Operators of packaging and handling machines need a compact servo motor with a holding brake for axes that start, stop and stand still under load. They run the machines themselves and pay for the repairs. Their fitters must be able to change a worn brake on the bench with hand tools, without disturbing the winding. The price is in the middle of the market.

The motor bolts to a heavy metal frame in still factory air, where it is splashed during cleaning. Most machines run dry behind the mounting face, but some have oil there, and the same motor must then accept a shaft seal. Cables leave in different directions on different machines.

The mounting is IEC FF100: spigot 80 j6, four 7 mm holes on a 100 mm circle. Couplings clamp on a plain shaft end, 14 k6 x 30 mm. Cable plugs are M23 x 1, with 8 power and 12 signal contacts. The existing drives expect four poles, a two-pole resolver (7 V, 10 kHz) and a KTY84 temperature sensor. They supply 330 V at up to 8 A, and 24 V at up to 1 A for the brake.

The maker builds electric motors. Coils are wound by hand, and casting moulds must open in two halves without slides.

| Need | Target or limit |
|---|---|
| Continuous output | 0.88 kW at 6,000 rpm (1.4 N m), air at 40 °C |
| Peak torque | 6 N m |
| Shaft load | 300 N radial at mid-length, 100 N axial either way; 1 kg pulley |
| Bearing life at that load and speed | 8,000 h |
| Holding torque, power off | 2.5 N m, shaft rocking under 1° |
| Spacing, plugs facing back | 100 mm between shafts |
| Behind mounting face, without plugs | 225 mm |
| Above shaft axis | 90 mm |
| Mass | 4.2 kg |
| Protection, except shaft passage | IP65 |
| Volume | 3,000 a year |

---

**What the shaft and the frame must carry**

The rating fixes the torque: 880 W at 628 rad/s is 1.4 N m. The drive's 8 A limits the peak. The hard cases are a belt pulling 300 N sideways at full speed, the brake holding with no power, and heat leaving a small body with no moving air.

I put the front bearing as close to the flange face as an optional oil seal allows. The seal seat takes 8 mm, then comes a 3 mm lip, then a 6202 centred 17 mm behind the face. The rear bearing is centred at 141 mm. The 300 N acts 15 mm in front of the face, so the front bearing sees 300 x 156/124 = 377 N and the rear one 77 N. The front bearing is held both ways by shoulders and circlips. The rear one slides against a wave spring with about 76 N of preload, so heat can lengthen the parts without loading the balls.

An outward pull of 100 N adds to the preload. With the catalogue factors for C3 clearance, the front bearing's equivalent load is then about 0.46 x 377 + 1.56 x 176 = 448 N. With a rating of about 7.65 kN that gives (7,650/448)³ = 4,980 million turns, or 13,800 h at 6,000 rpm. The shaft is C45. Its most stressed section is the 14.6 mm relief at the back of the front bearing, at about 30 MPa in bending. Even a notch factor of 4 makes that 120 MPa, against about 250 MPa that C45 bears in rotating bending.

**Where the brake goes**

The brake could sit in front of the rotor, behind the rear bearing, or between the two. In front, a fitter would strip the whole motor to reach it. Behind the bearing, its dust would share a room with the resolver and the plugs. I build it on the inner side of the rear shield, so that it comes away with the shield as one unit.

That only works if the brake passes over the rear bearing, which stays on the shaft. A 6201 is 32 mm across. With the same 1 mm of clearance it would cut the magnet's inner pole from a 29–39 mm ring to a 33–39 mm ring, 534 to 339 mm². The load is light, so I take a 6001, 28 mm across.

Six springs press an armature, a lined disc and a fixed counter plate together. Each spring gives about 35 N (8.2 N/mm x 4.3 mm), 210 N in all. Two linings at a mean radius of 24.75 mm hold 4.2 N m at a friction of 0.4, and still 2.5 N m at 0.24. The three spacers are 7.0 mm long. Take off the 2.8 mm armature and the 4.0 mm lined disc, and 0.2 mm of air gap remains. These lengths are ground, so nobody has to adjust the gap.

A square hub would be cheaper, but the held shaft may rock by less than 1°. I use a 32-tooth involute spline: 0.08 mm of play at 16 mm radius is 0.29°, and the armature's 0.1 mm at 30.5 mm adds 0.19°. The coil draws 24/29.7 = 0.81 A, or 19 W.

**Rotor and stator**

The stack is 50 mm long with a 40 mm bore. Rated torque needs 1.4/(2π x 0.02² x 0.05) = 11 kPa of shear in the air gap, modest for a closed motor; the peak needs 48 kPa. The laminations are stamped from 0.5 mm M400-50A, 100 per motor, which is 300,000 a year and pays for a progressive die.

Twenty-four straight slots suit hand winding, but straight slots cog. Skewing the stack would make winding harder. I split the magnets into two rows instead and turn one row 7.5°, half a slot, against the other. A moulded cage sets that angle. The magnets are glued to a steel core under a glass-fibre bandage. At 6,000 rpm each pulls outward with 0.0124 kg x 628² x 0.0175 m = 86 N, which is 0.17 MPa on its glue. Brass rings at both ends are drilled for balance.

**A body that grips the stator hot and cold**

A cast housing 125 mm long would need draft. At 1.5°, drawn from one end, that is 3.3 mm a side, more than the 3 mm between the 74 mm stator seat and the flat of an 80 mm body. An extrusion needs none and brings fins, screw holes and corner channels in the same profile. The housing is therefore 6063-T6, sawn and bored. The two shields and the cover have short, varied shapes, so they are die-cast in A380 and machined. All their cast features draw along the motor's axis, so the moulds need no slides.

The stator is 0.1 mm larger than its seat. At 180 °C the housing opens by 0.27 mm and the stack drops in. But aluminium outgrows steel, and the nominal fit is gone after a rise of 0.1/(74 x 11e-6) = 123 K, within reach of a class F winding. Two shallow grooves of heat-curing epoxy hold the stack from there on. The price is that a burnt winding means a new wound housing.

Four M4 tie screws, 140 mm long, clamp flange, housing and rear shield. At 1.6 N m each pulls about 2 kN. Friction at the joint then carries roughly 8,000 N x 0.1 x 0.04 m = 32 N m against a 6 N m peak. A rise of 80 K stretches the screws a further 0.11 mm and about doubles their load, so they are class 10.9 and tightened gently.

**Leads, plugs and seals**

Both receptacles are bought M23 units that swivel, the power one through 270° and the signal one through 180°. Phases and brake feed drop through a lined slot in the housing, and earth has its own screw under the power receptacle. The sensor's pair and the brake feed run back through a flat insulating tube past the brake. A small board under the cover joins them to keyed plugs, no two alike.

O-rings seal both shields and both receptacles, a flat gasket seals the cover, and the tie screws have sealing washers. The open channels in the housing's corners lead to the mounting screws. The rear shield partly covers the ends of those channels, so the key comes in from the side.

**Building it and opening it again**

Front bearing, rotor, rear bearing and wound housing go onto the flange in that order, then the rear shield with its finished brake. The resolver is turned to the commutation angle and clamped, and the cover closes the end.

For a brake change the fitter removes the cover, unplugs the leads, undoes the four tie screws and draws the shield. The harness plug passes back through its tube. The resolver's 20 mm rotor clears the 22 mm lip, so its setting can stay, provided the shield is drawn straight: the resolver's own gap is only 0.3 mm. Once the rear bearing is free the magnets pull the rotor aside, so a thin sleeve must fill that gap; it isn't in the model yet.

**Check against the brief**

- Continuous output: to be tested, and the point I trust least. Each phase has 120 g of 0.56 mm wire, about 54 m and 3.9 Ω. At 1.9 A the three lose 42 W cold and about 60 W hot. With the brake coil that is 80 W, before iron loss. Some 0.07 m² of surface sheds about 70 W at 100 K, so the machine's frame must take a good share. That rise would put the body at 140 °C, above the 125 °C of the board's plugs. Before release the iron loss and the flow into the frame must be worked out, and the stack lengthened if need be.
- Peak torque: missed by a little on paper, to be confirmed by test. In proportion to current, 8 A gives 1.4 x 8/1.9 = 5.9 N m, just short of 6 even before saturation. Before release the coils must get more than the 55 turns that the model still has, enough to cover saturation too, which costs room in the slots and some of the voltage left at 6,000 rpm. The motor already generates about √3 x 880/(3 x 1.9) = 267 V there, of the drive's 330 V, so slot fill and full speed under load must be checked with the new coils.
- Shaft load: met, 120 MPa of 250 at the notch. The 1 kg pulley adds only 10 N, to be counted within the 300 N. An inward push of 100 N exceeds the 76 N of preload, so the shaft then shifts by the play of the front bearing and its two circlips. If the buyer can't accept that, the spring must exceed 100 N.
- Bearing life: met by calculation, 13,800 h, or about 12,500 h with the wave spring at its upper limit of 88 N. Grease life at temperature is to be tested.
- Holding torque: 2.5 N m met down to a friction of 0.24 with new linings and 0.25 with worn ones; rocking about 0.5° plus the key's play, so met once both keyways are held to P9, which the model doesn't ask for yet. The magnet should release until wear opens the gap to about 0.39 mm, an estimate still to be tested. This is a holding brake, with little lining to spend on emergency stops. How many it bears must be worked out and set against the buyer's number.
- Spacing: met, the flange is 88 mm wide.
- Length: met, 186 mm to the cover and about 202 mm to the signal receptacle at its worst angle.
- Height: met, 80.4 mm.
- Mass: met, estimated at 3.7 kg.
- IP65: to be tested. Without the optional seal the shaft passage has only the bearing's shields. A 15 x 35 x 7 seal fits, but the model still lacks the seat's H8 and a hardened land for its 4.7 m/s.
- Existing plugs and drives: met by the bought units.
- Flange and shaft end: met, with the spigot held to -0.007/+0.012 mm and the shaft end to +0.001/+0.012 mm. Lower limits of -0.009 and 0 would be a little easier to turn and grind, but the spigot could then come out 0.002 mm below j6 and the shaft end 0.001 mm below k6.
- Price: not costed; quotes are needed before release.

design.py (build123d, millimetres) builds the pieces and their assembly, and ends with product, the parts list, where each made piece names the folder of its shop programs. Its other words: bodies: what moves as one, the first standing still; joins: how the copies of a body hold; joints: a tree, each at 0 in the pose drawn; after: joints that move first; holds_by: the pair that keeps a setting, or hand, or load; flexible: thin and springy; stops: copies that meet at the end of a range; springs: their two ends; cables: drawn only; order: each copy with the way it comes from, and how far; show: about six seconds of the product at work; stands: false if it is held, hung or bolted down; mounted: what a wall, door or bench holds; in_place: wound, tied or threaded where it sits; yearly: how many are made in a year; spec: the ratings, loads, sizes and flows of such a product; drives: what moves each axis; tools: tool points with their payload; tolerances: datums, sizes and fits that matter, by piece. Part 1 of 3:

FILE: design.py
"""Four-pole AC servo motor, 0.88 kW at 6000 rpm, with holding brake and resolver.

Pieces on the motor's axis are built along their own Z, with Y up. Names that end in _X are stations along the axis, from the flange face.
"""

from math import acos, atan2, cos, degrees, hypot, pi, radians, sin, tan

from build123d import *


# Frame
FLANGE, FLANGE_CORNERS, FLANGE_T = 88, 115, 8
BODY, BODY_CORNERS = 80, 98
AXIS_Z = FLANGE / 2
HOUSING_X, HOUSING_L = 15, 125
SHIELD_X, SHIELD_T = HOUSING_X + HOUSING_L, 11.5
GASKET_T, GASKET_SQUEEZE = 0.5, 0.1
COVER_X, COVER_L = SHIELD_X + SHIELD_T + GASKET_T - GASKET_SQUEEZE, 34
STOCK, LEAD_IN, DRAFT, CORE_DRAFT = 0.5, 0.5, 1.5, 3
REGISTER_PLAY, SOCKET_DEPTH = 0.04, 0.55
TAP_DRILL = {2.5: 2.05, 3: 2.5, 4: 3.3}
CLEARANCE = {2.5: 2.9, 3: 3.4, 4: 4.5}

# Flange shield
SPIGOT_D, SPIGOT_H, MOUNT_PCD, MOUNT_HOLE = 80, 3, 100, 7  # IEC 60072 FF100
MOUNT_EDGE = 0.3
RECESS_D, RECESS_X, FLOOR_T = 72, 16, 4
HUB_X, HUB_D, HUB_ROOT_D = 0.5, 41, 46
FLUTE_ANGLE, FLUTE_DEPTH, FLUTE_END_X = 20, 0.5, 13
RIB_X, RIB_T = 5.5, 3.5
SEAL_D, SEAL_END_X, LIP_D = 35, 8.5, 30  # empty seat for an optional DIN 3760 shaft seal 15 x 35 x 7
HUB_END_X, HUB_END_D = 26.5, 41
NECK_CORNER_R, NECK_POCKET, SHIELD_POCKET, CORNER_POCKET_D, SMALL_POCKET, SMALL_POCKET_D = 4, (23.4, 34), (25, 33), 6, (16.3, 36.5), 3.8
REGISTER_L, REGISTER_BORE = 6.5, 64
CORD, GROOVE_W, GROOVE_DEPTH, GROOVE_AT = 1.5, 2, 1.15, 2.7  # O-ring grooves
BORE_CLIP_GROOVE, BORE_CLIP_T, CLIP_PLAY = 37, 1.5, 0.1  # DIN 472

# Housing
TUBE_D, EXTRUDED_BORE = 79, 72
STATOR_SEAT, REAR_BORE = 74, 73
BAND, FIN_T, FIRST_FIN, FIN_PITCH, FINS = 12.6, 1.8, 10.5, 5, 3
EDGE, CHANNEL_R, CHANNEL_UNDERCUT = 28.2, 6, 2
TIE_Y, TIE_Z, TIE_HOLE, TIE_RIDGE = 35, 24, 4.4, 38.8
TIE_L, TIE_THREAD, TIE_HEAD_D, TIE_HEAD_DEPTH, TIE_SEAL_T = 140, 10.5, 7.5, 6, 1
TIE_D, TIE_CAP_D, TIE_KEY, TIE_ROLLED = 4, 7, 3, 16  # M4 with the head of ISO 4762
WELL_D, WELL_DEPTH = 17, 2
WAY_L, WAY_W, WAY_Y, SLEEVING_T, EARTH_Y = 12, 7, 10.5, 0.5, 19
LABEL_X, LABEL_L, LABEL_W, LABEL_T, LABEL_R = 55, 75, 52, 0.2, 2
PLATE_X, PLATE_Y, PLATE_L, PLATE_W, PLATE_T, PLATE_R = 112.5, -13.4, 29, 28.5, 0.5, 0.5

# Rear shield and cover
SHIELD_ROOM_D, SHIELD_HUB_D, COVER_SPIGOT_D, COVER_SPIGOT_H = 68.5, 42, 73.4, 2.5
SHIELD_POCKET_DEPTH, BOSS_POCKET_DEPTH = 9, 12
REAR_LIP_D, BRAKE_SEAT_D = 22, 68
WINDOW_R, WINDOW_W, WINDOW_H, DUCT_OVERHANG = 30.75, 13, 5.5, 2  # two lined windows, each large enough for its leads' plug
BOSS_D, M3_THREAD, M3_DEPTH = 6.5, 7.5, 9
BRAKE_RIB_H, BRAKE_THREAD, BRAKE_DEPTH = 9, 9.5, 11
COVER_PCD, COVER_WALL, COVER_DRAFT, COVER_EDGE_R, COVER_TOP = 87, 3, 0.85, 2.5, 39.4
COVER_BOSS_D, COVER_HEAD_D, COVER_HEAD_DEPTH = 10, 5.9, 20
COVER_PAD, COVER_RIB, COVER_PAD_AT, COVER_WAY_D = 35, 32.3, 5, 14
COVER_KEY_R, COVER_KEY_W, COVER_NOTCH_W = 34.6, 4, 5  # a rib in the cover enters a notch in the spigot, so that it seats one way only
BUSH_WALL, BUSH_GRIP, BUSH_L, BUSH_BARB, BUSH_FINGER = 1, 5.1, 7, 0.5, 30

# Bearings: bore, outside, width
FRONT_BEARING, FRONT_BEARING_X = (15, 35, 11), 11.5  # 6202, both rings held both ways
REAR_BEARING, REAR_BEARING_X = (12, 28, 8), 137  # 6001; the whole brake passes over it, so it stays on the shaft when the shield is drawn
BALL, RACE_PLAY = 0.3, 0.05  # the balls' size as a share of outside less bore
WAVE_D, WAVE_BORE, WAVE_T, WAVE_TURNS, WAVE_H, WAVE_FREE = 27.5, 22.7, 0.4, 3, 4.5, 7.2  # 28 N/mm: 76 N of preload, 60 to 88 over all tolerances and heat
WAVE_BITE = 0.3  # drawn at its fitted height, and this much into each seat
WAVE_X = REAR_BEARING_X + REAR_BEARING[2]

# Stator
STACK_X, SHEETS, SHEET_T = 40, 100, 0.5
STACK_L = SHEETS * SHEET_T
STATOR_FIT, STATOR_BORE = 0.1, 40  # a bonded shrink fit: the fit centres the stack and carries its heat, and epoxy holds it when the housing is hot
STATOR_D = STATOR_SEAT + STATOR_FIT
GLUE_W, GLUE_DEPTH, GLUE_RAMP, GLUE_PITCH = 5, 0.2, 0.5, 33  # two grooves in the stator's seat take the epoxy
GLUE_X = [STACK_X + (STACK_L + side * GLUE_PITCH) / 2 for side in (-1, 1)]
SLOTS, TOOTH_W, SLOT_MOUTH, SLOT_NECK_R, SLOT_FROM_R, SLOT_TO_R, SLOT_CORNER = 24, 2.6, 1.6, 20.8, 21.5, 30.5, 1.5
INSULATOR_D, INSULATOR_BORE, INSULATOR_T = 71, 40.4, 1
LINER_T, LINER_CUFF = 0.2, 2
KNUCKLE, INNER_TIER, OUTER_TIER = (21.6, 35, 2.5, 7.5), (21.6, 30.5, 8, 15), (31, 35, 2.5, 14)  # radii and heights of the end turns
GROUP_SPAN, KNUCKLE_FROM, FLAP_ARC = 59, 31, 0.6  # degrees from the middle of a coil group
PAPER_T, WRAP_L, BARRIER_X, BARRIER_L = 0.25, 14, 23, 9  # insulation between the end turns and the frame
LEAD_ANGLE = 75  # the leads pass under the power connector
SENSOR_ANGLE, SENSOR_BEAD, SENSOR_PAD = LEAD_ANGLE + 33, (8, 3.6, 2.8), (16, 8, 2 * PAPER_T)  # sleeve and pad each bear the full test voltage

# Shaft and rotor
END_D, END_L = 14, 30  # DIN 748, k6
CENTRE_TAP, CENTRE_THREAD, CENTRE_DEPTH, CENTRE_MOUTH = 4, 10, 14, 6.7  # DIN 332 D
SEAL_LAND_D, BEARING_FIT, RELIEF_W, RELIEF_DEPTH = 14.96, 0.005, 1.2, 0.2  # the bearing seats are drawn at the middle of k5
COLLAR_D, COLLAR_X = 20, FRONT_BEARING_X + FRONT_BEARING[2]
CORE_BORE, CORE_FIT, CORE_D, WAIST_D = 17, 0.02, 32, 16.8  # at its loosest the fit carries 140 N m
POLES, MAGNET_ROWS, MAGNET_L, MAGNET_T, MAGNET_ARC, BANDAGE_T = 4, 2, 25, 3, 72, 0.4
SKEW = 360 / SLOTS / MAGNET_ROWS  # the rows stand half a slot apart, which leaves under 2% of the rated torque as cogging
CAGE_T, CAGE_LUG_H, CAGE_FLAT, CAGE_PLAY, LUG_PLAY = 1.5, 2, 18.3, 0.1, 0.2  # the last in degrees a side
BALANCE_BORE, BALANCE_D, BALANCE_W, BALANCE_FIT = 24, 38, 5, 0.05  # a 3 mm hole 4 deep in a ring's face takes off 3.7 g mm
CORE_L = MAGNET_ROWS * (MAGNET_L + CAGE_PLAY) + CAGE_T + 2 * BALANCE_W
CORE_X, CAGE_X = STACK_X + (STACK_L - CORE_L) / 2, STACK_X + (STACK_L - CAGE_T) / 2
KEY_W, KEY_SINK, KEY_RISE, KEY_L = 5, 3, 2.3, 10  # DIN 6885 A
SHAFT_CLIP_GROOVE, SHAFT_CLIP_T = 14.3, 1  # DIN 471
TAIL_D, TAIL_PITCH, TAIL_RELIEF_D, TAIL_RELIEF_L, TAIL_END_X = 8, 1, 6.5, 2, 177.5
NUT_FLATS, NUT_H, TAIL_WASHER = 13, 6.8, (8.4, 16, 1.6)  # ISO 4032 and ISO 7089

# Holding brake, rated 2.5 N m: 212 N of springs on two linings at a radius of 24.8 hold 4.2 N m at a friction of 0.4, and 2.5 at 0.24.
# Hot and at 21.6 V the coil pulls 440 N across the new gap of 0.2 +-0.04, and releases until wear has opened it to 0.39.
BRAKE_SEAT_X, POT_L, BRAKE_D, POT_BORE = SHIELD_X - FLOOR_T, 17, BRAKE_SEAT_D - 0.1, REAR_BEARING[1] + 1
COIL_BORE, COIL_D, COIL_DEPTH, LEAD_SLOT_W, LEAD_SLOT_DEPTH = 39, 54, 13.8, 4, 5
NOTCH_FLOOR, NOTCH_W, NOTCH_CORNER, NOTCH_PLAY = WINDOW_R - WINDOW_H / 2, 14.5, 3.5, 0.4
AIR_GAP, BRAKE_PLATE_D, BRAKE_PLATE_T, COUNTER_BORE = 0.2, 71, 2.8, 41.5
DISC_D, DISC_T, DISC_BOSS_D, DISC_L, LINING_BORE, LINING_T = 54, 2, 39.5, 7, 45, 1
SPLINE_MODULE, SPLINE_TEETH, SPLINE_ANGLE, SPLINE_PLAY = 1, 32, 20, 0.08  # with the armature's guides, the braked shaft rocks 0.5 degrees
SPLINE_D = SPLINE_MODULE * SPLINE_TEETH
DISC_BORE, BRAKE_HUB_D = SPLINE_D - 1.6 * SPLINE_MODULE, SPLINE_D + 2 * SPLINE_MODULE
BRAKE_PCD, SPACER_D, SPACER_BORE, GUIDE_W, GUIDE_L = 61, 6, 3.2, 6.1, 7
BRAKE_SCREW_L, SUNK_HEAD_D = 35, 6.72  # ISO 10642 M3
SPRINGS, SPRING_D, SPRING_WIRE, SPRING_COILS, SPRING_FREE, POCKET_D, POCKET_DEPTH = 6, 4.5, 0.8, 10, 17.5, 4.8, 13
BRAKE_HUB_X, BRAKE_HUB_L, BRAKE_HUB_BORE, HUB_FIT, HUB_SEAT_L = 102.5, 12, 15, 0.012, 7  # the key enters the hub before its seat grips
POISE_D, POISE_R = 2, 11.5  # a hole opposite the keyway makes up for the room round the key
SMALL_EDGE, SPLINE_LEAD = 0.3, 0.8
DOWEL_D, DOWEL_L, DOWEL_SEAT, DOWEL = 3, 8, 2.98, (BRAKE_PCD / 2, 0)  # ISO 2338, turns the pot's notches to the windows
POT_X = BRAKE_SEAT_X - POT_L
ARMATURE_X = POT_X - AIR_GAP - BRAKE_PLATE_T
SPACER_L, SPRING_L = AIR_GAP + BRAKE_PLATE_T + DISC_T + 2 * LINING_T, POCKET_DEPTH + AIR_GAP
SPACER_X, DISC_X, KEY_X = POT_X - SPACER_L, ARMATURE_X - LINING_T - DISC_L, BRAKE_HUB_X + BRAKE_HUB_L / 2
COUNTER_X, COIL_DUCT_X = SPACER_X - BRAKE_PLATE_T, POT_X + LEAD_SLOT_DEPTH + 1

# Size 15 resolver and connection board
RESOLVER_X, RESOLVER_L, RESOLVER_D, RESOLVER_ROTOR_D, RESOLVER_BORE, RESOLVER_GAP = 152, 16, 37, 20, 10, 0.3
SLIP_FIT, CLAMP_NIP = 0.03, 0.2
CLAMP_PCD, CLAMP_D, CLAMP_BORE, CLAMP_EAR_D, CLAMP_T = 48, 44, 33, 9, 3
BOARD_X, BOARD_T, BOARD_W, BOARD_TOP, BOARD_BOTTOM, BOARD_CUTOUT_D = 156.5, 1.6, 48.5, -19, -35.6, 47
POST_Y, POST_Z, BOARD_HOLE = 19.5, -23, 3.2
SOCKET_Z, SOCKET_PITCH, SOCKET_H, SOCKET_FLOOR, PLUG_H = -31.2, 2, 5.6, 1.6, 9  # Harwin Datamate L-Tek
SOCKETS = {"Signal": (4, 2, 3.7), "Resolver": (3, 2, -8.5), "Sensor": (4, 1, 16.9), "Brake": (2, 1, -18.7)}  # columns, rows and y; no two are alike

# M23 x 1 angled receptacles
FOOT, FOOT_HOLES, NECK_D, NECK_BORE, FOOT_SEAL = 25, 20, 23.6, 17, 19
FOOT_THREAD, FOOT_DEPTH, POWER_NECK_H = 5, 6, 12.5
FOOT_HEAD_D, FOOT_HEAD_H, FOOT_KEY = 4.5, 1.8, 2  # DIN 7984 M2.5; its straight key passes beside a fitted head
SLEEVE_D, SLEEVE_BORE, SLEEVE_SEAT_D, SLEEVE_SEAT_L, INSERT_L, PIN_L = 23, 19.5, 21.5, 5, 10, 20
SLEEVE_RELIEF, POWER_THREAD, SIGNAL_THREAD = 1.5, 8.5, 5
SLEEVE_KEY_W, SLEEVE_KEY_H, SLEEVE_KEY_BACK = 2, 1.2, 0.5  # the rib that clocks a plug before it meets the pins
POWER_X, POWER_Y, POWER_FOOT_T, POWER_AXIS = 112, 14, 2.4, 18.2
BARREL_D, BARREL_W, BARREL_TOP, BARREL_L, POWER_SLEEVE_L = 26.6, 25.6, 12.5, 23.5, 16
SEAM_Z, SEAM_L, SEAM_W, SEAM_DEPTH = 15, 19, 0.4, 0.3
ELBOW_FLOOR = POWER_NECK_H + 0.8
SIGNAL_X, SIGNAL_Y, SIGNAL_FOOT_T, SIGNAL_AXIS, SWIVEL = 170, -15, 3, 27.8, 20
CAP_D, RING_FROM, CAP_FROM, CAP_TOP, SNOUT_D, SNOUT_L, SIGNAL_SLEEVE_L = 25.6, 6.5, 16, 41, 23.4, 20, 10.5
CAP_BLEND_R, RING_FLUTE_D, RING_FLUTE_DEPTH = 6, 12, 1.1
CAP_BORE, CAP_SPIGOT_H, CAP_HOOK, CAP_HOOK_ANGLE = 20.5, 2, 0.8, 40  # the cap hooks in under its snout, swings down over the spigot and is latched
LATCH_W, LATCH_T, LATCH_FROM, LATCH_TO, LATCH_SEAT, LATCH_LUG, LATCH_LUG_Z = 5.2, 0.5, 8, 30, 12.5, (2, 3.8), 12
JOURNAL_D, JOURNAL_BORE, JOURNAL_L, SWIVEL_PLAY = 19.5, 15.5, 7.4, 0.1
LUG_H, LUG_ANGLE, SWIVEL_RANGE, POWER_RANGE = 1.3, 20, 180, 270
SNAP_RING, SNAP_ROOT_D, SNAP_AT, SNAP_T, SNAP_CONE = (18.6, 20.6), 17.4, 4.8, 0.8, 1.2  # a 30 degree cone closes the ring as the head is pushed on
THIN_CORD, SWIVEL_SEAL, SWIVEL_SEAL_AT, SWIVEL_GROOVE_W = 1, 18, 2.4, 1.4
EARTH_LUG_T, EARTH_BARREL_AT, EARTH_BARREL_H, TOOTHED_T = 0.5, 4.4, 6, 0.4


def polar(r, angle):
    return r * cos(radians(angle)), r * sin(radians(angle))


def circle_of(d, count, start):
    return [polar(d / 2, start + 360 * k / count) for k in range(count)]


def quartered(u, v):
    return [(u, v), (-u, v), (-u, -v), (u, -v)]


def lean(depth, angle=CORE_DRAFT):
    return depth * tan(radians(angle))


MOUNT_HOLES = circle_of(MOUNT_PCD, 4, 45)
TIES = quartered(TIE_Y, TIE_Z)
NECK_POCKETS, SHIELD_POCKETS, SMALL_POCKETS = quartered(*NECK_POCKET), quartered(*SHIELD_POCKET), quartered(*SMALL_POCKET) + quartered(*SMALL_POCKET[::-1])
COVER_SCREWS = circle_of(COVER_PCD, 4, 45)
SPACER_ANGLE = LEAD_ANGLE - 60
BRAKE_SCREWS = circle_of(BRAKE_PCD, 3, SPACER_ANGLE)
BRAKE_SPRINGS = circle_of(BRAKE_PCD, SPRINGS, LEAD_ANGLE - 30)
NOTCH_ANGLES = [LEAD_ANGLE + 120 * k for k in range(3)]
COIL_ANGLE = NOTCH_ANGLES[1]
MAGNET_PLACES = [(x, row * SKEW + 360 * k / POLES) for row, x in enumerate((CAGE_X - MAGNET_L, CAGE_X + CAGE_T)) for k in range(POLES)]
CLAMP_SCREWS = circle_of(CLAMP_PCD, 3, 90)
BOSS_POCKETS = circle_of(SHIELD_HUB_D, 3, 90)
POSTS = [(POST_Y, POST_Z), (-POST_Y, POST_Z)]
FOOT_SCREWS = quartered(FOOT_HOLES / 2, FOOT_HOLES / 2)
POWER_PINS = [(5, 0), (0, -4.5), (-5, 0), (0, 0)]  # U, V, W, earth
BRAKE_PINS = [polar(6, 135 - 30 * k) for k in range(4)]  # brake plus and minus, two spare
BUNDLE = [(-1.1, 0.6), (1.6, 0), (2, -0.4), (0, 0), (-0.8, -1.2), (1.2, 4)]  # their leads round the swivel's axis
HARNESS_LANES = (2.8, 1.4, -1.3, -2.6)  # the sensor's and the brake's leads across their duct
SIGNAL_PINS = circle_of(12, 9, 90) + circle_of(4.6, 3, 90)
POWER_SWIVEL, SIGNAL_SWIVEL = Pos(0, 0, POWER_NECK_H) * Rot(0, 180, 0), Pos(0, 0, RING_FROM)  # the power head's journal points down, the signal base's up

# Turned outlines, as (radius, z) from the open end inward
SPIGOT_LINE = [(SPIGOT_D / 2 - LEAD_IN, -SPIGOT_H), (SPIGOT_D / 2, LEAD_IN - SPIGOT_H), (SPIGOT_D / 2, 0), (FLANGE_CORNERS / 2 + 1, 0)]
SEAL_SEAT_LINE = [(SEAL_D / 2 + 0.3, HUB_X), (SEAL_D / 2, HUB_X + LEAD_IN), (SEAL_D / 2, SEAL_END_X), (LIP_D / 2 - 1, SEAL_END_X)]
FRONT_SEAT_LINE = [(FRONT_BEARING[1] / 2 + LEAD_IN, HUB_END_X), (FRONT_BEARING[1] / 2, HUB_END_X - LEAD_IN), (FRONT_BEARING[1] / 2, FRONT_BEARING_X),
                   (LIP_D / 2, FRONT_BEARING_X), (LIP_D / 2, SEAL_END_X - 1)]
REAR_LIP, RESOLVER_FLOOR = WAVE_X + WAVE_H - SHIELD_X, RESOLVER_X - SHIELD_X
SHIELD_HUB_H, POST_H = RESOLVER_FLOOR + RESOLVER_L - CLAMP_NIP, BOARD_X - SHIELD_X
REAR_SEAT_LINE = [(BRAKE_SEAT_D / 2 + LEAD_IN, -REGISTER_L), (BRAKE_SEAT_D / 2, LEAD_IN - REGISTER_L), (BRAKE_SEAT_D / 2, -FLOOR_T),
                  (REAR_BEARING[1] / 2 + LEAD_IN, -FLOOR_T), (REAR_BEARING[1] / 2, LEAD_IN - FLOOR_T), (REAR_BEARING[1] / 2, REAR_LIP),
                  (REAR_LIP_D / 2, REAR_LIP), (REAR_LIP_D / 2, RESOLVER_FLOOR + 1)]
RESOLVER_SEAT_LINE = [(RESOLVER_D / 2 + LEAD_IN, SHIELD_HUB_H), (RESOLVER_D / 2, SHIELD_HUB_H - LEAD_IN), (RESOLVER_D / 2, RESOLVER_FLOOR),
                      (REAR_LIP_D / 2 - 1, RESOLVER_FLOOR)]
COVER_SPIGOT_LINE = [(COVER_SPIGOT_D / 2 - 1, SHIELD_T + COVER_SPIGOT_H + LEAD_IN), (COVER_SPIGOT_D / 2, SHIELD_T + COVER_SPIGOT_H - LEAD_IN),
                     (COVER_SPIGOT_D / 2, SHIELD_T), (BODY_CORNERS / 2 + 1, SHIELD_T)]
STATOR_STOP = STACK_X + STACK_L - HOUSING_X
HOUSING_BORE_LINE = [(STATOR_SEAT / 2 + LEAD_IN, 0), (STATOR_SEAT / 2, 1.2), (STATOR_SEAT / 2, STATOR_STOP), (REAR_BORE / 2, STATOR_STOP),
                     (REAR_BORE / 2, HOUSING_L - 1.2), (REAR_BORE / 2 + LEAD_IN, HOUSING_L)]
GLUE_LINES = [[(STATOR_SEAT / 2 + depth, x - HOUSING_X - GLUE_W / 2 + along)
               for depth, along in ((0, 0), (GLUE_DEPTH, GLUE_RAMP), (GLUE_DEPTH, GLUE_W - GLUE_RAMP), (0, GLUE_W))] for x in GLUE_X]
FRONT_CLIP_X, SHAFT_CLIP_X, TAIL_X = FRONT_BEARING_X - SHAFT_CLIP_T, BRAKE_HUB_X + BRAKE_HUB_L, RESOLVER_X + RESOLVER_L - 0.5
# Steps of the shaft from each end to the collar: diameter, where it starts, chamfer
FRONT_STEPS = [(END_D, -END_L, 0.6), (SEAL_LAND_D, 0, 0.15), (FRONT_BEARING[0] + BEARING_FIT, FRONT_BEARING_X, 0), (COLLAR_D, COLLAR_X, 0.3)]
REAR_STEPS = [(TAIL_D, TAIL_END_X, 0.8), (RESOLVER_BORE - SLIP_FIT, TAIL_X, 0.4), (REAR_BEARING[0] + BEARING_FIT, RESOLVER_X, 0.3),
              (SEAL_LAND_D, REAR_BEARING_X, 0.3), (BRAKE_HUB_BORE + HUB_FIT, BRAKE_HUB_X + HUB_SEAT_L, 0), (WAIST_D, BRAKE_HUB_X, 0.1),
              (CORE_BORE + CORE_FIT, CORE_X + CORE_L, 0), (COLLAR_D, CORE_X, 0.3)]
# Grooves of the shaft: root diameter, from, width. Four grinding reliefs, two circlip grooves and the thread's relief
FRONT_GROOVES = [*[(d - 2 * RELIEF_DEPTH, z - RELIEF_W, RELIEF_W) for d, z in ((END_D, 0), (FRONT_BEARING[0], COLLAR_X))],
                 (SHAFT_CLIP_GROOVE, FRONT_CLIP_X - CLIP_PLAY, SHAFT_CLIP_T + CLIP_PLAY)]
REAR_GROOVES = [*[(d - 2 * RELIEF_DEPTH, z, RELIEF_W) for d, z in ((CORE_BORE, CORE_X), (REAR_BEARING[0], REAR_BEARING_X))],
                (SHAFT_CLIP_GROOVE, SHAFT_CLIP_X, SHAFT_CLIP_T + CLIP_PLAY), (TAIL_RELIEF_D, TAIL_X, TAIL_RELIEF_L)]
# Steps of the rotor core from its front end, and of the friction disc from its boss
CORE_STEPS = [(BALANCE_BORE + BALANCE_FIT, 0, LEAD_IN), (CORE_D, BALANCE_W, SMALL_EDGE)]
DISC_STEPS = [(DISC_BOSS_D, 0, SMALL_EDGE), (DISC_D, DISC_L - DISC_T, 0.1)]


def register_line(bore, face, way):
    """The spigot of a shield that enters the housing, and the face that it stands on."""
    r, end = (bore - REGISTER_PLAY) / 2, face + way * REGISTER_L
    return [(r - LEAD_IN, end), (r, end - way * LEAD_IN), (r, face), (BODY_CORNERS / 2 + 1, face)]


def stepped_line(steps, way):
    """A shaft's outline from one end inward. A step without a chamfer is reached by a short cone."""
    line = []
    for d, z, edge in steps:
        line += [(line[-1][0], z if edge else z - way)] if line else []
        line += [(d / 2 - edge, z), (d / 2, z + way * edge)] if edge else [(d / 2, z)]
    return line


def slot_corners(inset=0.0):
    """The winding room between two parallel-sided teeth."""
    half = radians(180 / SLOTS)
    near, far = [(r, r * tan(half) - (TOOTH_W / 2 + inset) / cos(half)) for r in (SLOT_FROM_R + inset, SLOT_TO_R - inset)]
    return [(near[0], -near[1], 0.3), (far[0], -far[1], SLOT_CORNER - inset), (*far, SLOT_CORNER - inset), (*near, 0.3)]


SLOT_OUTLINE = [(STATOR_BORE / 2 - 1, -SLOT_MOUTH / 2), (SLOT_NECK_R, -SLOT_MOUTH / 2), *slot_corners(), (SLOT_NECK_R, SLOT_MOUTH / 2), (STATOR_BORE / 2 - 1, SLOT_MOUTH / 2)]


def outline(corners, plane=Plane.XY):
    """A sketch through corners (u, v), or (u, v, radius) where they are round."""
    with BuildSketch(plane) as sketch:
        Polygon(*[c[:2] for c in corners], align=None)
        for u, v, r in [c for c in corners if len(c) == 3]:
            fillet(sketch.vertices().sort_by_distance((u, v, 0))[0], r)
    return sketch.sketch


def half_section(*corners):
    """A sketch of (radius, z) corners, to revolve about Z."""
    return outline(corners, Plane.XZ)


def ring_section(bore, d, z0, z1, *round_by):
    return half_section(*[(r, z, *round_by) for r, z in ((bore / 2, z0), (d / 2, z0), (d / 2, z1), (bore / 2, z1))])


def bush_section(bore, d, length, edge, rim=None):
    """A ring with its four edges chamfered, the outer two by rim if they differ."""
    a, b, rim = bore / 2, d / 2, rim or edge
    return half_section((a + edge, 0), (b - rim, 0), (b, rim), (b, length - rim), (b - rim, length), (a + edge, length), (a, length - edge), (a, edge))


def inside_of(line):
    return half_section((0, line[0][1]), *line, (0, line[-1][1]))


def outside_of(line):
    return half_section(*line, (line[-1][0], line[0][1]))


def clipped_square(side, corners, blend, z=0.0):
    """The frame's outline: a square with its corners turned off."""
    with BuildSketch(Plane.XY.offset(z)) as sketch:
        Rectangle(side, side)
        Circle(corners / 2, mode=Mode.INTERSECT)
        fillet(sketch.vertices(), blend)
    return sketch.sketch


def circles(places, d, z=0.0, plane=Plane.XY):
    with BuildSketch(plane.offset(z)) as sketch:
        with Locations(*places):
            Circle(d / 2)
    return sketch.sketch


def disc(d, z=0.0, plane=Plane.XY):
    return circles([(0, 0)], d, z, plane)


def tapped_hole(d, thread, depth):
    """The room of a blind tapped hole under z = 0, with its drill point."""
    r = TAP_DRILL[d] / 2
    with BuildPart() as hole:
        revolve(half_section((0, 0), (d / 2, 0), (d / 2, -thread), (r, -thread), (r, -depth), (0, -depth - lean(r, 20))), Axis.Z)
    return hole.part


def top_plane(height):
    """The top face of a piece on the axis: u along the axis, v across."""
    return Plane.ZX.offset(height)


def flange_casting():
    floor, hub_end, register_end = RECESS_X + FLOOR_T, HUB_END_X + STOCK, HOUSING_X + REGISTER_L
    front, hub_face, seat, lip = -SPIGOT_H - STOCK, HUB_X - STOCK, SEAL_D / 2 - 0.3, LIP_D / 2 - STOCK
    with BuildPart() as casting:
        # Flange plate
        extrude(clipped_square(FLANGE, FLANGE_CORNERS, 2, -STOCK), FLANGE_T + STOCK, taper=DRAFT)
        fillet(casting.edges().group_by(Axis.Z)[-1], 0.8)
        # Neck, with room in its corners for the mounting screws
        with BuildSketch(Plane.XY.offset(FLANGE_T)) as neck:
            Rectangle(BODY, 2 * EDGE)
            Rectangle(2 * EDGE, BODY)
            fillet([v for v in neck.vertices() if abs(abs(v.X) - abs(v.Y)) < 1], NECK_CORNER_R)
            fillet([v for v in neck.vertices() if max(abs(v.X), abs(v.Y)) > BODY / 2 - 1], 1.5)
        extrude(amount=HOUSING_X + STOCK - FLANGE_T, taper=2)
        fillet(casting.faces().filter_by(Plane.XY).sort_by(Axis.Z)[1].inner_wires()[0].edges(), 0.8)
        # Spigot, register and bearing hub
        extrude(disc(SPIGOT_D + 3 * STOCK, -STOCK), -SPIGOT_H, taper=CORE_DRAFT)
        revolve(half_section((0, HOUSING_X), (STATOR_SEAT / 2 + 0.7, HOUSING_X), (STATOR_SEAT / 2 + 0.4, register_end), (REGISTER_BORE / 2 + 1, register_end),
                             (REGISTER_BORE / 2, floor, 1), (HUB_END_D / 2 + STOCK, floor, 1.5), (HUB_END_D / 2, hub_end), (0, hub_end)), Axis.Z)
        # Front recess and cored bore
        revolve(half_section((0, front), (RECESS_D / 2, front), (RECESS_D / 2 - lean(RECESS_X - front, 2.2), RECESS_X, 1), (HUB_ROOT_D / 2, RECESS_X, 1),
                             (HUB_D / 2, hub_face), (seat, hub_face), (seat - STOCK, SEAL_END_X - STOCK, 0.8), (lip, SEAL_END_X - STOCK),
                             (lip - 0.2, (SEAL_END_X + FRONT_BEARING_X) / 2), (lip, FRONT_BEARING_X + STOCK), (seat - 0.65, FRONT_BEARING_X + STOCK, 0.8),
                             (seat, hub_end), (0, hub_end)), Axis.Z, mode=Mode.SUBTRACT)
        # Four flutes on the hub, and four ribs between them
        run_out = HUB_D / 2 + (HUB_ROOT_D - HUB_D) / 2 * FLUTE_END_X / RECESS_X + 0.1
        flute = half_section((HUB_D / 2 - FLUTE_DEPTH, hub_face), (HUB_ROOT_D / 2, hub_face), (run_out, FLUTE_END_X))
        root = RIB_T / 2 + lean(RECESS_X + 1 - RIB_X)
        rib = outline([(-RIB_T / 2, RIB_X, 1), (RIB_T / 2, RIB_X, 1), (root, RECESS_X + 1), (-root, RECESS_X + 1)], Plane.YZ.offset(HUB_D / 2))
        for angle in range(0, 360, 90):
            revolve(flute.rotate(Axis.Z, angle + 45 - FLUTE_ANGLE / 2), Axis.Z, FLUTE_ANGLE, mode=Mode.SUBTRACT)
            extrude(rib.rotate(Axis.Z, angle), (RECESS_D - HUB_D) / 2 + STOCK)
            fillet(casting.edges(Select.NEW), 0.6)
        # Cored leads for the holes, and pockets in the neck's heavy corners
        extrude(circles(MOUNT_HOLES, MOUNT_HOLE - 0.4, FLANGE_T), -FLANGE_T - STOCK, taper=CORE_DRAFT, mode=Mode.SUBTRACT)
        for z, way in ((-STOCK, 1), (HOUSING_X + STOCK, -1)):
            extrude(circles(TIES, TAP_DRILL[TIE_D] - 0.2, z), way * (HOUSING_X / 2 + STOCK), taper=2, mode=Mode.SUBTRACT)
        for places, d in ((NECK_POCKETS, CORNER_POCKET_D), (SMALL_POCKETS, SMALL_POCKET_D)):
            extrude(circles(places, d, HOUSING_X + STOCK), FLOOR_T - HOUSING_X - STOCK, taper=CORE_DRAFT, mode=Mode.SUBTRACT)
    return casting.part


def make_flange_shield():
    with BuildPart() as shield:
        add(flange_casting())
        # Spigot, flange face and seal seat
        extrude(disc(FLANGE, -SPIGOT_H), -1, mode=Mode.SUBTRACT)
        extrude(disc(HUB_ROOT_D, HUB_X), -1, mode=Mode.SUBTRACT)
        revolve(outside_of(SPIGOT_LINE), Axis.Z, mode=Mode.SUBTRACT)
        revolve(inside_of(SEAL_SEAT_LINE), Axis.Z, mode=Mode.SUBTRACT)
        # Register with its O-ring groove, bearing seat with its circlip groove
        extrude(disc(HUB_ROOT_D, HUB_END_X), 1, mode=Mode.SUBTRACT)
        revolve(outside_of(register_line(STATOR_SEAT, HOUSING_X, 1)), Axis.Z, mode=Mode.SUBTRACT)
        revolve(ring_section(STATOR_SEAT - 2 * GROOVE_DEPTH, BODY, HOUSING_X + GROOVE_AT, HOUSING_X + GROOVE_AT + GROOVE_W), Axis.Z, mode=Mode.SUBTRACT)
        revolve(inside_of(FRONT_SEAT_LINE), Axis.Z, mode=Mode.SUBTRACT)
        extrude(disc(BORE_CLIP_GROOVE, COLLAR_X), BORE_CLIP_T + CLIP_PLAY, mode=Mode.SUBTRACT)
        # Mounting holes and tie screw threads
        with Locations(*[Location((u, v, 0), (180, 0, 0)) for u, v in MOUNT_HOLES]):
            CounterSinkHole(MOUNT_HOLE / 2, MOUNT_HOLE / 2 + MOUNT_EDGE, FLANGE_T, 90)
        extrude(circles(TIES, TAP_DRILL[4]), HOUSING_X, mode=Mode.SUBTRACT)
        extrude(circles(TIES, 4, HOUSING_X), -TIE_THREAD, mode=Mode.SUBTRACT)
    return shield.part


def housing_section():
    """The extruded profile: finned sides, flat top and bottom, four corner channels."""
    fins = [FIRST_FIN + k * FIN_PITCH for k in range(FINS)]
    grooves = zip([BAND / 2] + [z + FIN_T / 2 for z in fins], [z - FIN_T / 2 for z in fins])
    corner = (Align.MIN, Align.MIN)
    with BuildSketch() as section:
        Rectangle(BODY / 2, BODY / 2, align=corner)
        for low, high in grooves:
            with Locations((0, low)):
                Rectangle(BODY, high - low, align=corner, mode=Mode.SUBTRACT)
        Circle(TUBE_D / 2)
        Rectangle(BODY, BODY, align=corner, mode=Mode.INTERSECT)
        with Locations((TIE_RIDGE, fins[-1] + FIN_T / 2)):
            Rectangle(BODY, EDGE - fins[-1] - 1.5 * FIN_T, align=corner, mode=Mode.SUBTRACT)
        with Locations((EDGE - CHANNEL_UNDERCUT, EDGE)):
            SlotOverall(BODY, 2 * CHANNEL_R, align=corner, mode=Mode.SUBTRACT)
        with Locations((EDGE, EDGE + CHANNEL_R)):
            Rectangle(BODY, BODY, align=corner, mode=Mode.SUBTRACT)
        fillet([v for v in section.vertices() if min(v.X, v.Y) > 1], 0.4)
        mirror(about=Plane.YZ)
        mirror(about=Plane.XZ)
        Circle(EXTRUDED_BORE / 2, mode=Mode.SUBTRACT)
        with Locations(*TIES):
            Circle(TIE_HOLE / 2, mode=Mode.SUBTRACT)
    return section.sketch


def make_housing():
    top, through = top_plane(BODY / 2), BODY / 4
    with BuildPart() as housing:
        extrude(housing_section(), HOUSING_L)
        revolve(inside_of(HOUSING_BORE_LINE), Axis.Z, mode=Mode.SUBTRACT)
        # Glue grooves in the stator's seat
        for line in GLUE_LINES:
            revolve(inside_of(line), Axis.Z, mode=Mode.SUBTRACT)
        # Well under the power connector, with the leads' way and the earth screw's thread
        extrude(circles([(POWER_X - HOUSING_X, POWER_Y)], WELL_D, plane=top), -WELL_DEPTH, mode=Mode.SUBTRACT)
        with BuildSketch(top):
            with Locations((POWER_X - HOUSING_X, WAY_Y)):
                SlotOverall(WAY_L, WAY_W)
            with Locations((POWER_X - HOUSING_X, EARTH_Y)):
                Circle(3 / 2)
            with Locations(*[(POWER_X - HOUSING_X + u, POWER_Y + v) for u, v in FOOT_SCREWS if v < 0]):
                Circle(2.5 / 2)
        extrude(amount=-through, mode=Mode.SUBTRACT)
        with Locations(*[top.location * Pos(POWER_X - HOUSING_X + u, POWER_Y + v) for u, v in FOOT_SCREWS if v > 0]):
            add(tapped_hole(2.5, FOOT_THREAD, FOOT_DEPTH), mode=Mode.SUBTRACT)
    return housing.part


def rear_shield_casting():
    front, rim, hub_end = -REGISTER_L - STOCK, SHIELD_T + COVER_SPIGOT_H, SHIELD_HUB_H + STOCK
    seat, lip, pocket = REAR_BEARING[1] / 2 - 0.3, REAR_LIP_D / 2 - STOCK, RESOLVER_D / 2 - 0.3
    with BuildPart() as casting:
        # Plate, register and cover spigot
        extrude(clipped_square(BODY, BODY_CORNERS, 2, -STOCK), SHIELD_T + 2 * STOCK, taper=DRAFT)
        extrude(disc(REAR_BORE + 3 * STOCK, -STOCK), -REGISTER_L, taper=CORE_DRAFT)
        extrude(disc(COVER_SPIGOT_D + 3 * STOCK, SHIELD_T), COVER_SPIGOT_H, taper=CORE_DRAFT)
        # Room round the hub
        extrude(disc(SHIELD_HUB_D + 4), hub_end)
        revolve(half_section((SHIELD_HUB_D / 2, hub_end), (SHIELD_HUB_D / 2 + lean(hub_end, 2), 0, 1), (SHIELD_ROOM_D / 2, 0, 1),
                             (SHIELD_ROOM_D / 2 + lean(hub_end), hub_end)), Axis.Z, mode=Mode.SUBTRACT)
        # Ribs behind the brake screws, bosses for the resolver clamp, posts for the board
        bosses = [(BRAKE_SCREWS, RESOLVER_D / 2 - 1, REAR_BORE / 2 + 2, BRAKE_RIB_H), (CLAMP_SCREWS, lip, (CLAMP_PCD + BOSS_D) / 2, hub_end),
                  (POSTS, hypot(POST_Y, POST_Z) - BOSS_D / 2, BODY / 2, POST_H + STOCK)]
        with BuildPart():
            for places, inner, outer, height in bosses:
                grown = 2 * lean(height, 2)
                with BuildSketch():
                    with Locations(*[Rot(0, 0, degrees(atan2(v, u))) * Pos((inner + outer) / 2, 0) for u, v in places]):
                        SlotOverall(outer - inner + grown, BOSS_D + grown)
                extrude(amount=height, taper=2)
            extrude(disc(COVER_SPIGOT_D - 0.6), hub_end, taper=CORE_DRAFT, mode=Mode.INTERSECT)
        # Cored bore
        revolve(half_section((0, front), (BRAKE_SEAT_D / 2 - 0.4, front), (BRAKE_SEAT_D / 2 - 0.7, -FLOOR_T - STOCK, 0.8), (seat, -FLOOR_T - STOCK),
                             (seat - 0.6, REAR_LIP - STOCK, 0.8), (lip, REAR_LIP - STOCK), (lip - 0.2, (REAR_LIP + RESOLVER_FLOOR) / 2), (lip, RESOLVER_FLOOR + STOCK),
                             (pocket - 0.7, RESOLVER_FLOOR + STOCK, 0.8), (pocket, hub_end), (0, hub_end)), Axis.Z, mode=Mode.SUBTRACT)
        # Cored pockets in the corners and under the bosses; the tie screws' holes are cored from both sides
        for places, d, depth in ((TIES, TIE_HEAD_D - 0.6, TIE_HEAD_DEPTH), (SHIELD_POCKETS, CORNER_POCKET_D, SHIELD_POCKET_DEPTH)):
            extrude(circles(places, d, SHIELD_T + STOCK), -depth, taper=4, mode=Mode.SUBTRACT)
        extrude(circles(TIES, CLEARANCE[TIE_D] - 0.2, -STOCK), SHIELD_T + 2 * STOCK - TIE_HEAD_DEPTH, taper=CORE_DRAFT, mode=Mode.SUBTRACT)
        extrude(circles(SMALL_POCKETS, SMALL_POCKET_D, -STOCK), SHIELD_POCKET_DEPTH, taper=CORE_DRAFT, mode=Mode.SUBTRACT)
        extrude(circles(BOSS_POCKETS, SMALL_POCKET_D, -FLOOR_T - STOCK), BOSS_POCKET_DEPTH, taper=CORE_DRAFT, mode=Mode.SUBTRACT)
    return casting.part


def make_rear_shield():
    with BuildPart() as shield:
        add(rear_shield_casting())
        # Register with its O-ring groove, brake seat and bearing seat
        extrude(disc(BODY, -REGISTER_L), -1, mode=Mode.SUBTRACT)
        revolve(outside_of(register_line(REAR_BORE, 0, -1)), Axis.Z, mode=Mode.SUBTRACT)
        revolve(ring_section(REAR_BORE - 2 * GROOVE_DEPTH, BODY, -GROOVE_AT - GROOVE_W, -GROOVE_AT), Axis.Z, mode=Mode.SUBTRACT)
        revolve(inside_of(REAR_SEAT_LINE), Axis.Z, mode=Mode.SUBTRACT)
        # Cover face, resolver seat and board posts
        extrude(disc(BODY, SHIELD_HUB_H), 1, mode=Mode.SUBTRACT)
        revolve(outside_of(COVER_SPIGOT_LINE), Axis.Z, mode=Mode.SUBTRACT)
        revolve(inside_of(RESOLVER_SEAT_LINE), Axis.Z, mode=Mode.SUBTRACT)
        extrude(circles(POSTS, 12, POST_H), 1, mode=Mode.SUBTRACT)
        # Holes
        with Locations(*[(u, v, SHIELD_T) for u, v in TIES]):
            CounterBoreHole(CLEARANCE[4] / 2, TIE_HEAD_D / 2, TIE_HEAD_DEPTH)
        extrude(circles([DOWEL], DOWEL_SEAT), -FLOOR_T, mode=Mode.SUBTRACT)
        with Locations(*[Location((u, v, -FLOOR_T), (180, 0, 0)) for u, v in BRAKE_SCREWS]):
            add(tapped_hole(3, BRAKE_THREAD, BRAKE_DEPTH), mode=Mode.SUBTRACT)
        with Locations(*[(u, v, SHIELD_T) for u, v in COVER_SCREWS], *[(u, v, SHIELD_HUB_H) for u, v in CLAMP_SCREWS], *[(u, v, POST_H) for u, v in POSTS]):
            add(tapped_hole(3, M3_THREAD, M3_DEPTH), mode=Mode.SUBTRACT)
        # Windows for the leads, and the notch for the cover's key
        with BuildSketch():
            with Locations(*[Rot(0, 0, angle) * Pos(WINDOW_R, 0) for angle in (LEAD_ANGLE, COIL_ANGLE)]):
                SlotOverall(WINDOW_W, WINDOW_H, rotation=90)
        extrude(amount=FLOOR_T, both=True, mode=Mode.SUBTRACT)
        with BuildSketch(Plane.XY.offset(SHIELD_T)):
            SlotCenterPoint((-COVER_SPIGOT_D / 2, 0), (1 - COVER_KEY_R, 0), COVER_NOTCH_W)
        extrude(amount=COVER_SPIGOT_H, mode=Mode.SUBTRACT)
    return shield.part


def cover_casting():
    depth = COVER_L - COVER_WALL
    with BuildPart() as casting:
        extrude(clipped_square(BODY, BODY_CORNERS, 4, -STOCK), COVER_L + STOCK, taper=COVER_DRAFT)
        fillet(casting.edges().group_by(Axis.Z)[-1], COVER_EDGE_R)
        # Room inside, round four screw bosses
        with BuildSketch(Plane.XY.offset(-STOCK)) as room:
            Rectangle(BODY - 2 * COVER_WALL, BODY - 2 * COVER_WALL)
            with PolarLocations(COVER_PCD / 2, 4, 45):
                with Locations(Rot(0, 0, -45) * Pos(COVER_BOSS_D / 2, COVER_BOSS_D / 2)):
                    RectangleRounded(2 * COVER_BOSS_D, 2 * COVER_BOSS_D, COVER_BOSS_D / 2, mode=Mode.SUBTRACT)
            fillet([v for v in room.vertices() if max(abs(v.X), abs(v.Y)) > BODY / 2 - COVER_WALL - 1], 3)
        extrude(amount=depth + STOCK, taper=2 * COVER_DRAFT, mode=Mode.SUBTRACT)
        fillet(casting.faces().filter_by(Plane.XY).sort_by(Axis.Z)[1].edges(), 1.5)
        # Pad under the signal connector, deeper for its two blind screws
        for y, under, width in ((SIGNAL_Y, COVER_PAD, FOOT + 1), (SIGNAL_Y - FOOT_HOLES / 2, COVER_RIB, 5)):
            pad = outline([(under, COVER_PAD_AT, 1), (BODY / 2 - 2, COVER_PAD_AT), (BODY / 2 - 2, depth + 1), (under - lean(depth, DRAFT), depth + 1)], Plane.YZ.offset(y))
            with BuildPart():
                extrude(pad, width, both=True)
                with BuildSketch():
                    with Locations((y, 0)):
                        Rectangle(width, BODY)
                extrude(amount=COVER_L, taper=-DRAFT, mode=Mode.INTERSECT)
        # Key rib along one wall
        with BuildSketch(Plane.XY.offset(-STOCK)):
            with Locations((-COVER_KEY_R, 0)):
                RectangleRounded(BODY / 2 - 2 - COVER_KEY_R, COVER_KEY_W, 0.6, align=(Align.MAX, Align.CENTER))
        extrude(amount=depth + 1, taper=-DRAFT)
        # Cored pockets for the screw heads, and leads for their holes
        extrude(circles(COVER_SCREWS, COVER_HEAD_D + 2 * lean(COVER_HEAD_DEPTH, 2), COVER_L), -COVER_HEAD_DEPTH, taper=2, mode=Mode.SUBTRACT)
        extrude(circles(COVER_SCREWS, CLEARANCE[3] - 0.1, -STOCK), COVER_L - COVER_HEAD_DEPTH + STOCK, taper=DRAFT, mode=Mode.SUBTRACT)
    return casting.part


def make_cover():
    top = top_plane(COVER_TOP)
    with BuildPart() as cover:
        add(cover_casting())
        split(bisect_by=Plane.XY)
        split(bisect_by=top, keep=Keep.BOTTOM)
        extrude(circles(COVER_SCREWS, CLEARANCE[3]), COVER_L, mode=Mode.SUBTRACT)
        with BuildSketch(top):
            with Locations((SIGNAL_X - COVER_X, SIGNAL_Y)):
                Circle(COVER_WAY_D / 2)
                with Locations(*[(u, v) for u, v in FOOT_SCREWS if v > 0]):
                    Circle(2.5 / 2)
        extrude(amount=COVER_PAD - COVER_TOP - 2, mode=Mode.SUBTRACT)
        with Locations(*[top.location * Pos(SIGNAL_X - COVER_X + u, SIGNAL_Y + v) for u, v in FOOT_SCREWS if v < 0]):
            add(tapped_hole(2.5, FOOT_THREAD, FOOT_DEPTH), mode=Mode.SUBTRACT)
    return cover.part


def gasket_outline():
    with BuildSketch() as sketch:
        add(clipped_square(BODY - 0.8, BODY_CORNERS - 0.8, 3))
        Circle(COVER_SPIGOT_D / 2 + 0.2, mode=Mode.SUBTRACT)
        add(circles(COVER_SCREWS, CLEARANCE[3]), mode=Mode.SUBTRACT)
    return sketch.sketch


def make_cover_gasket():
    with BuildPart() as gasket:
        extrude(gasket_outline(), GASKET_T)
    return gasket.part


def make_rating_label():
    with BuildPart() as label:
        with BuildSketch():
            RectangleRounded(LABEL_L, LABEL_W, LABEL_R)
        extrude(amount=LABEL_T)
    return label.part


def make_serial_plate():
    with BuildPart() as plate:
        with BuildSketch():
            RectangleRounded(PLATE_L, PLATE_W, PLATE_R)
        extrude(amount=PLATE_T)
    return plate.part


def slotted_ring(d, bore):
    slot = outline(SLOT_OUTLINE)
    with BuildSketch() as sketch:
        Circle(d / 2)
        Circle(bore / 2, mode=Mode.SUBTRACT)
        with PolarLocations(0, SLOTS, 180 / SLOTS):
            add(slot, mode=Mode.SUBTRACT)
    return sketch.sketch


def make_stator_lamination():
    with BuildPart() as lamination:
        extrude(slotted_ring(STATOR_D, STATOR_BORE), SHEET_T)
    return lamination.part


def make_end_insulator():
    with BuildPart() as insulator:
        extrude(slotted_ring(INSULATOR_D, INSULATOR_BORE), INSULATOR_T)
    return insulator.part


def make_slot_liner():
    with BuildPart() as liner:
        with BuildSketch(Plane.XY.offset(-LINER_CUFF)):
            add(outline(slot_corners(0.02)))
            add(outline(slot_corners(LINER_T)), mode=Mode.SUBTRACT)
        extrude(amount=STACK_L + 2 * LINER_CUFF)
    return liner.part


def coil_group(tier, knuckle=None):
    """Two concentric coils in slots 1-8 and 2-7. The outer tier turns outward at a knuckle, to pass behind the inner one."""
    pitch, half = 360 / SLOTS, STACK_L / 2
    side = outline(slot_corners(LINER_T))
    arcs = [(tier, -GROUP_SPAN, 2 * GROUP_SPAN)] + [(knuckle, start, GROUP_SPAN - KNUCKLE_FROM) for start in (-GROUP_SPAN, KNUCKLE_FROM) if knuckle]
    with BuildPart() as group:
        with BuildSketch():
            with Locations(*[Rot(0, 0, k * pitch) for k in (-3.5, -2.5, 2.5, 3.5)]):
                add(side)
        extrude(amount=half + (knuckle or tier)[2] + 2.5)
        for (r0, r1, z0, z1), start, arc in arcs:
            revolve(ring_section(2 * r0, 2 * r1, half + z0, half + z1, 1.5).rotate(Axis.Z, start), Axis.Z, arc)
        mirror(about=Plane.XY)
    return group.part


def make_inner_coil_group():
    return coil_group(INNER_TIER)


def make_outer_coil_group():
    return coil_group(OUTER_TIER, KNUCKLE)


def make_phase_separator():
    """A paper cap on an outer group's end turn. It parts it from its neighbours, and the two inner groups that cross it from it and from each other."""
    (r0, r1, foot, roof), wall, top, span = KNUCKLE, OUTER_TIER[0], INNER_TIER[3], GROUP_SPAN + FLAP_ARC
    with BuildPart() as separator:
        # Band between the tiers, and the fin between the inner groups
        revolve(ring_section(2 * (wall - PAPER_T), 2 * wall, foot, top).rotate(Axis.Z, -span), Axis.Z, 2 * span)
        revolve(ring_section(2 * r0, 2 * wall, roof, top).rotate(Axis.Z, -FLAP_ARC / 2), Axis.Z, FLAP_ARC)
        # At each end a flap, and a hood over the knuckle
        for knuckle, flap in ((-GROUP_SPAN, -span), (KNUCKLE_FROM, GROUP_SPAN)):
            revolve(ring_section(2 * wall, 2 * r1, foot, top).rotate(Axis.Z, flap), Axis.Z, FLAP_ARC)
            revolve(ring_section(2 * r0, 2 * wall, foot, roof + PAPER_T).rotate(Axis.Z, knuckle - FLAP_ARC), Axis.Z, span + FLAP_ARC - KNUCKLE_FROM)
            revolve(ring_section(r0, 2 * r1, 0, roof).rotate(Axis.Z, knuckle), Axis.Z, GROUP_SPAN - KNUCKLE_FROM, mode=Mode.SUBTRACT)
    return separator.part


def make_sensor_pad():
    with BuildPart() as pad:
        Box(*SENSOR_PAD, align=(Align.CENTER, Align.CENTER, Align.MAX))
    return pad.part


def make_sleeved_bead(length, width, height):
    """The temperature sensor or the star point, pressed flat in its sleeve."""
    with BuildPart() as bead:
        Box(length, width, height, align=(Align.CENTER, Align.CENTER, Align.MIN))
        fillet(bead.edges().filter_by(Axis.X), height / 3)
    return bead.part

def make_shaft():
    with BuildPart() as shaft:
        revolve(inside_of(stepped_line(FRONT_STEPS, 1) + stepped_line(REAR_STEPS, -1)[::-1]), Axis.Z)
        for d, z, width in FRONT_GROOVES + REAR_GROOVES:
            revolve(ring_section(d, COLLAR_D + 1, z, z + width), Axis.Z, mode=Mode.SUBTRACT)
        # Tapped centre hole
        with Locations(Location((0, 0, -END_L), (180, 0, 0))):
            add(tapped_hole(CENTRE_TAP, CENTRE_THREAD, CENTRE_DEPTH), mode=Mode.SUBTRACT)
        revolve(half_section((0, -END_L), (CENTRE_MOUTH / 2, -END_L), (0, lean(CENTRE_MOUTH / 2, 60) - END_L)), Axis.Z, mode=Mode.SUBTRACT)
        # Key seat
        with BuildSketch(Plane.YZ.offset(BRAKE_HUB_BORE / 2 - KEY_SINK)):
            with Locations((0, KEY_X)):
                SlotOverall(KEY_L, KEY_W, rotation=90)
        extrude(amount=KEY_W, mode=Mode.SUBTRACT)
    return shaft.part


def make_hub_key():
    with BuildPart() as key:
        with BuildSketch(Plane.YZ):
            SlotOverall(KEY_L, KEY_W, rotation=90)
        extrude(amount=KEY_W)
    return key.part


def make_rotor_core():
    """A sleeve with a seat for a balance ring at each end."""
    a = CORE_BORE / 2
    end = [(a, LEAD_IN), (a + LEAD_IN, 0), *stepped_line(CORE_STEPS, 1)]
    with BuildPart() as core:
        revolve(half_section(*end, *[(r, CORE_L - z) for r, z in end[::-1]]), Axis.Z)
    return core.part


def make_balance_ring():
    with BuildPart() as ring:
        revolve(bush_section(BALANCE_BORE, BALANCE_D, BALANCE_W, SMALL_EDGE), Axis.Z)
    return ring.part


def make_magnet_cage():
    """A ring between the two rows of magnets. Its lugs space the poles, and set one row against the other by the skew."""
    bore, d, start = CORE_D + 2 * CAGE_PLAY, CORE_D + 2 * (MAGNET_T - CAGE_PLAY), MAGNET_ARC / 2 + LUG_PLAY
    with BuildPart() as cage:
        revolve(ring_section(bore, d, 0, CAGE_T), Axis.Z)
        for row, z in enumerate((-CAGE_LUG_H, CAGE_T)):
            for k in range(POLES):
                revolve(ring_section(bore, d, z, z + CAGE_LUG_H).rotate(Axis.Z, start + row * SKEW + 360 * k / POLES), Axis.Z, 360 / POLES - 2 * start)
        # A flat keeps the gate's stub under the bandage
        split(bisect_by=Plane.YZ.offset(CAGE_FLAT), keep=Keep.BOTTOM)
    return cage.part


def make_rotor_magnet():
    with BuildPart() as magnet:
        revolve(ring_section(CORE_D, CORE_D + 2 * MAGNET_T, 0, MAGNET_L).rotate(Axis.Z, -MAGNET_ARC / 2), Axis.Z, MAGNET_ARC)
    return magnet.part


def make_tube(bore, d, length):
    with BuildPart() as tube:
        revolve(ring_section(bore, d, 0, length), Axis.Z)
    return tube.part


def spline_outline(root_d, tip_d, play=0.0):
    """The involute spline, each flank one arc. Its teeth are thicker by play."""
    base = SPLINE_D / 2 * cos(radians(SPLINE_ANGLE))

    def flank(r, side):
        involute = [tan(a) - a for a in (radians(SPLINE_ANGLE), acos(min(base / r, 1)))]
        return polar(r, side * degrees((pi * SPLINE_MODULE / 2 + play) / SPLINE_D + involute[0] - involute[1]))

    with BuildSketch() as tooth:
        with BuildLine():
            for side in (1, -1):
                ThreePointArc(*[flank(r, side) for r in (base, SPLINE_D / 2, tip_d / 2)])
            ThreePointArc(flank(tip_d / 2, 1), (tip_d / 2, 0), flank(tip_d / 2, -1))
            Polyline(flank(base, 1), flank(base - SPLINE_MODULE, 1), flank(base - SPLINE_MODULE, -1), flank(base, -1))
        make_face()
    with BuildSketch() as spline:
        Circle(root_d / 2)
        with PolarLocations(0, SPLINE_TEETH):
            add(tooth.sketch)
    return spline.sketch


def make_brake_hub():
    with BuildPart() as hub:
        revolve(bush_section(BRAKE_HUB_BORE, BRAKE_HUB_D, BRAKE_HUB_L, SMALL_EDGE, SPLINE_LEAD), Axis.Z)
        extrude(spline_outline(SPLINE_D - 2.5 * SPLINE_MODULE, SPLINE_D + 2.5 * SPLINE_MODULE), BRAKE_HUB_L, mode=Mode.INTERSECT)
        with BuildSketch():
            Rectangle(BRAKE_HUB_BORE / 2 + KEY_RISE, KEY_W, align=(Align.MIN, Align.CENTER))
            with Locations((-POISE_R, 0)):
                Circle(POISE_D / 2)
        extrude(amount=BRAKE_HUB_L, mode=Mode.SUBTRACT)
    return hub.part


def disc_spline():
    return spline_outline(DISC_BORE, SPLINE_D + 2.5 * SPLINE_MODULE, SPLINE_PLAY)


def make_friction_disc():
    """The splined carrier of the two linings."""
    a = DISC_BORE / 2
    with BuildPart() as carrier:
        revolve(half_section((a, SPLINE_LEAD), (a + SPLINE_LEAD, 0), *stepped_line(DISC_STEPS, 1), (DISC_D / 2, DISC_L), (a, DISC_L)), Axis.Z)
        extrude(disc_spline(), DISC_L, mode=Mode.SUBTRACT)
    return carrier.part


def lead_notches(play=0.0):
    with BuildSketch() as sketch:
        with PolarLocations(NOTCH_FLOOR - play, len(NOTCH_ANGLES), LEAD_ANGLE):
            RectangleRounded(NOTCH_W, NOTCH_W + 2 * play, NOTCH_CORNER, align=(Align.MIN, Align.CENTER))
    return sketch.sketch


def make_brake_pot():
    with BuildPart() as pot:
        revolve(bush_section(POT_BORE, BRAKE_D, POT_L, SMALL_EDGE), Axis.Z)
        # Coil room, and the ways of the leads
        revolve(ring_section(COIL_BORE, COIL_D, 0, COIL_DEPTH), Axis.Z, mode=Mode.SUBTRACT)
        with BuildSketch():
            with PolarLocations(BRAKE_PCD / 2, 1, COIL_ANGLE):
                Rectangle(BRAKE_D - COIL_D, LEAD_SLOT_W)
        extrude(amount=LEAD_SLOT_DEPTH, mode=Mode.SUBTRACT)
        extrude(lead_notches(), POT_L, mode=Mode.SUBTRACT)
        # Spring pockets, and holes for the screws and the dowel
        extrude(circles(BRAKE_SPRINGS, POCKET_D), POCKET_DEPTH, mode=Mode.SUBTRACT)
        extrude(circles([*BRAKE_SCREWS, DOWEL], CLEARANCE[3]), POT_L, mode=Mode.SUBTRACT)
    return pot.part


def armature_outline():
    with BuildSketch() as sketch:
        Circle(BRAKE_PLATE_D / 2)
        add(lead_notches(NOTCH_PLAY), mode=Mode.SUBTRACT)
        fillet([v for v in sketch.vertices() if hypot(v.X, v.Y) > BRAKE_PLATE_D / 2 - 1 and abs(v.Y) > 1], 1)
        Circle(POT_BORE / 2, mode=Mode.SUBTRACT)
    return sketch.sketch


def make_brake_armature():
    with BuildPart() as armature:
        extrude(armature_outline(), BRAKE_PLATE_T)
        # Three radial slots guide it on the spacers
        with BuildSketch():
            with PolarLocations(BRAKE_PCD / 2, len(BRAKE_SCREWS), SPACER_ANGLE):
                SlotOverall(GUIDE_L, GUIDE_W)
        extrude(amount=BRAKE_PLATE_T, mode=Mode.SUBTRACT)
    return armature.part


def counter_outline():
    """A ring with three flats, which leave room for the leads."""
    with BuildSketch() as sketch:
        Circle(BRAKE_PLATE_D / 2)
        RegularPolygon(NOTCH_FLOOR, 3, major_radius=False, rotation=SPACER_ANGLE, mode=Mode.INTERSECT)
        fillet([v for v in sketch.vertices() if abs(v.Y) > 1], 5)
        Circle(COUNTER_BORE / 2, mode=Mode.SUBTRACT)
    return sketch.sketch
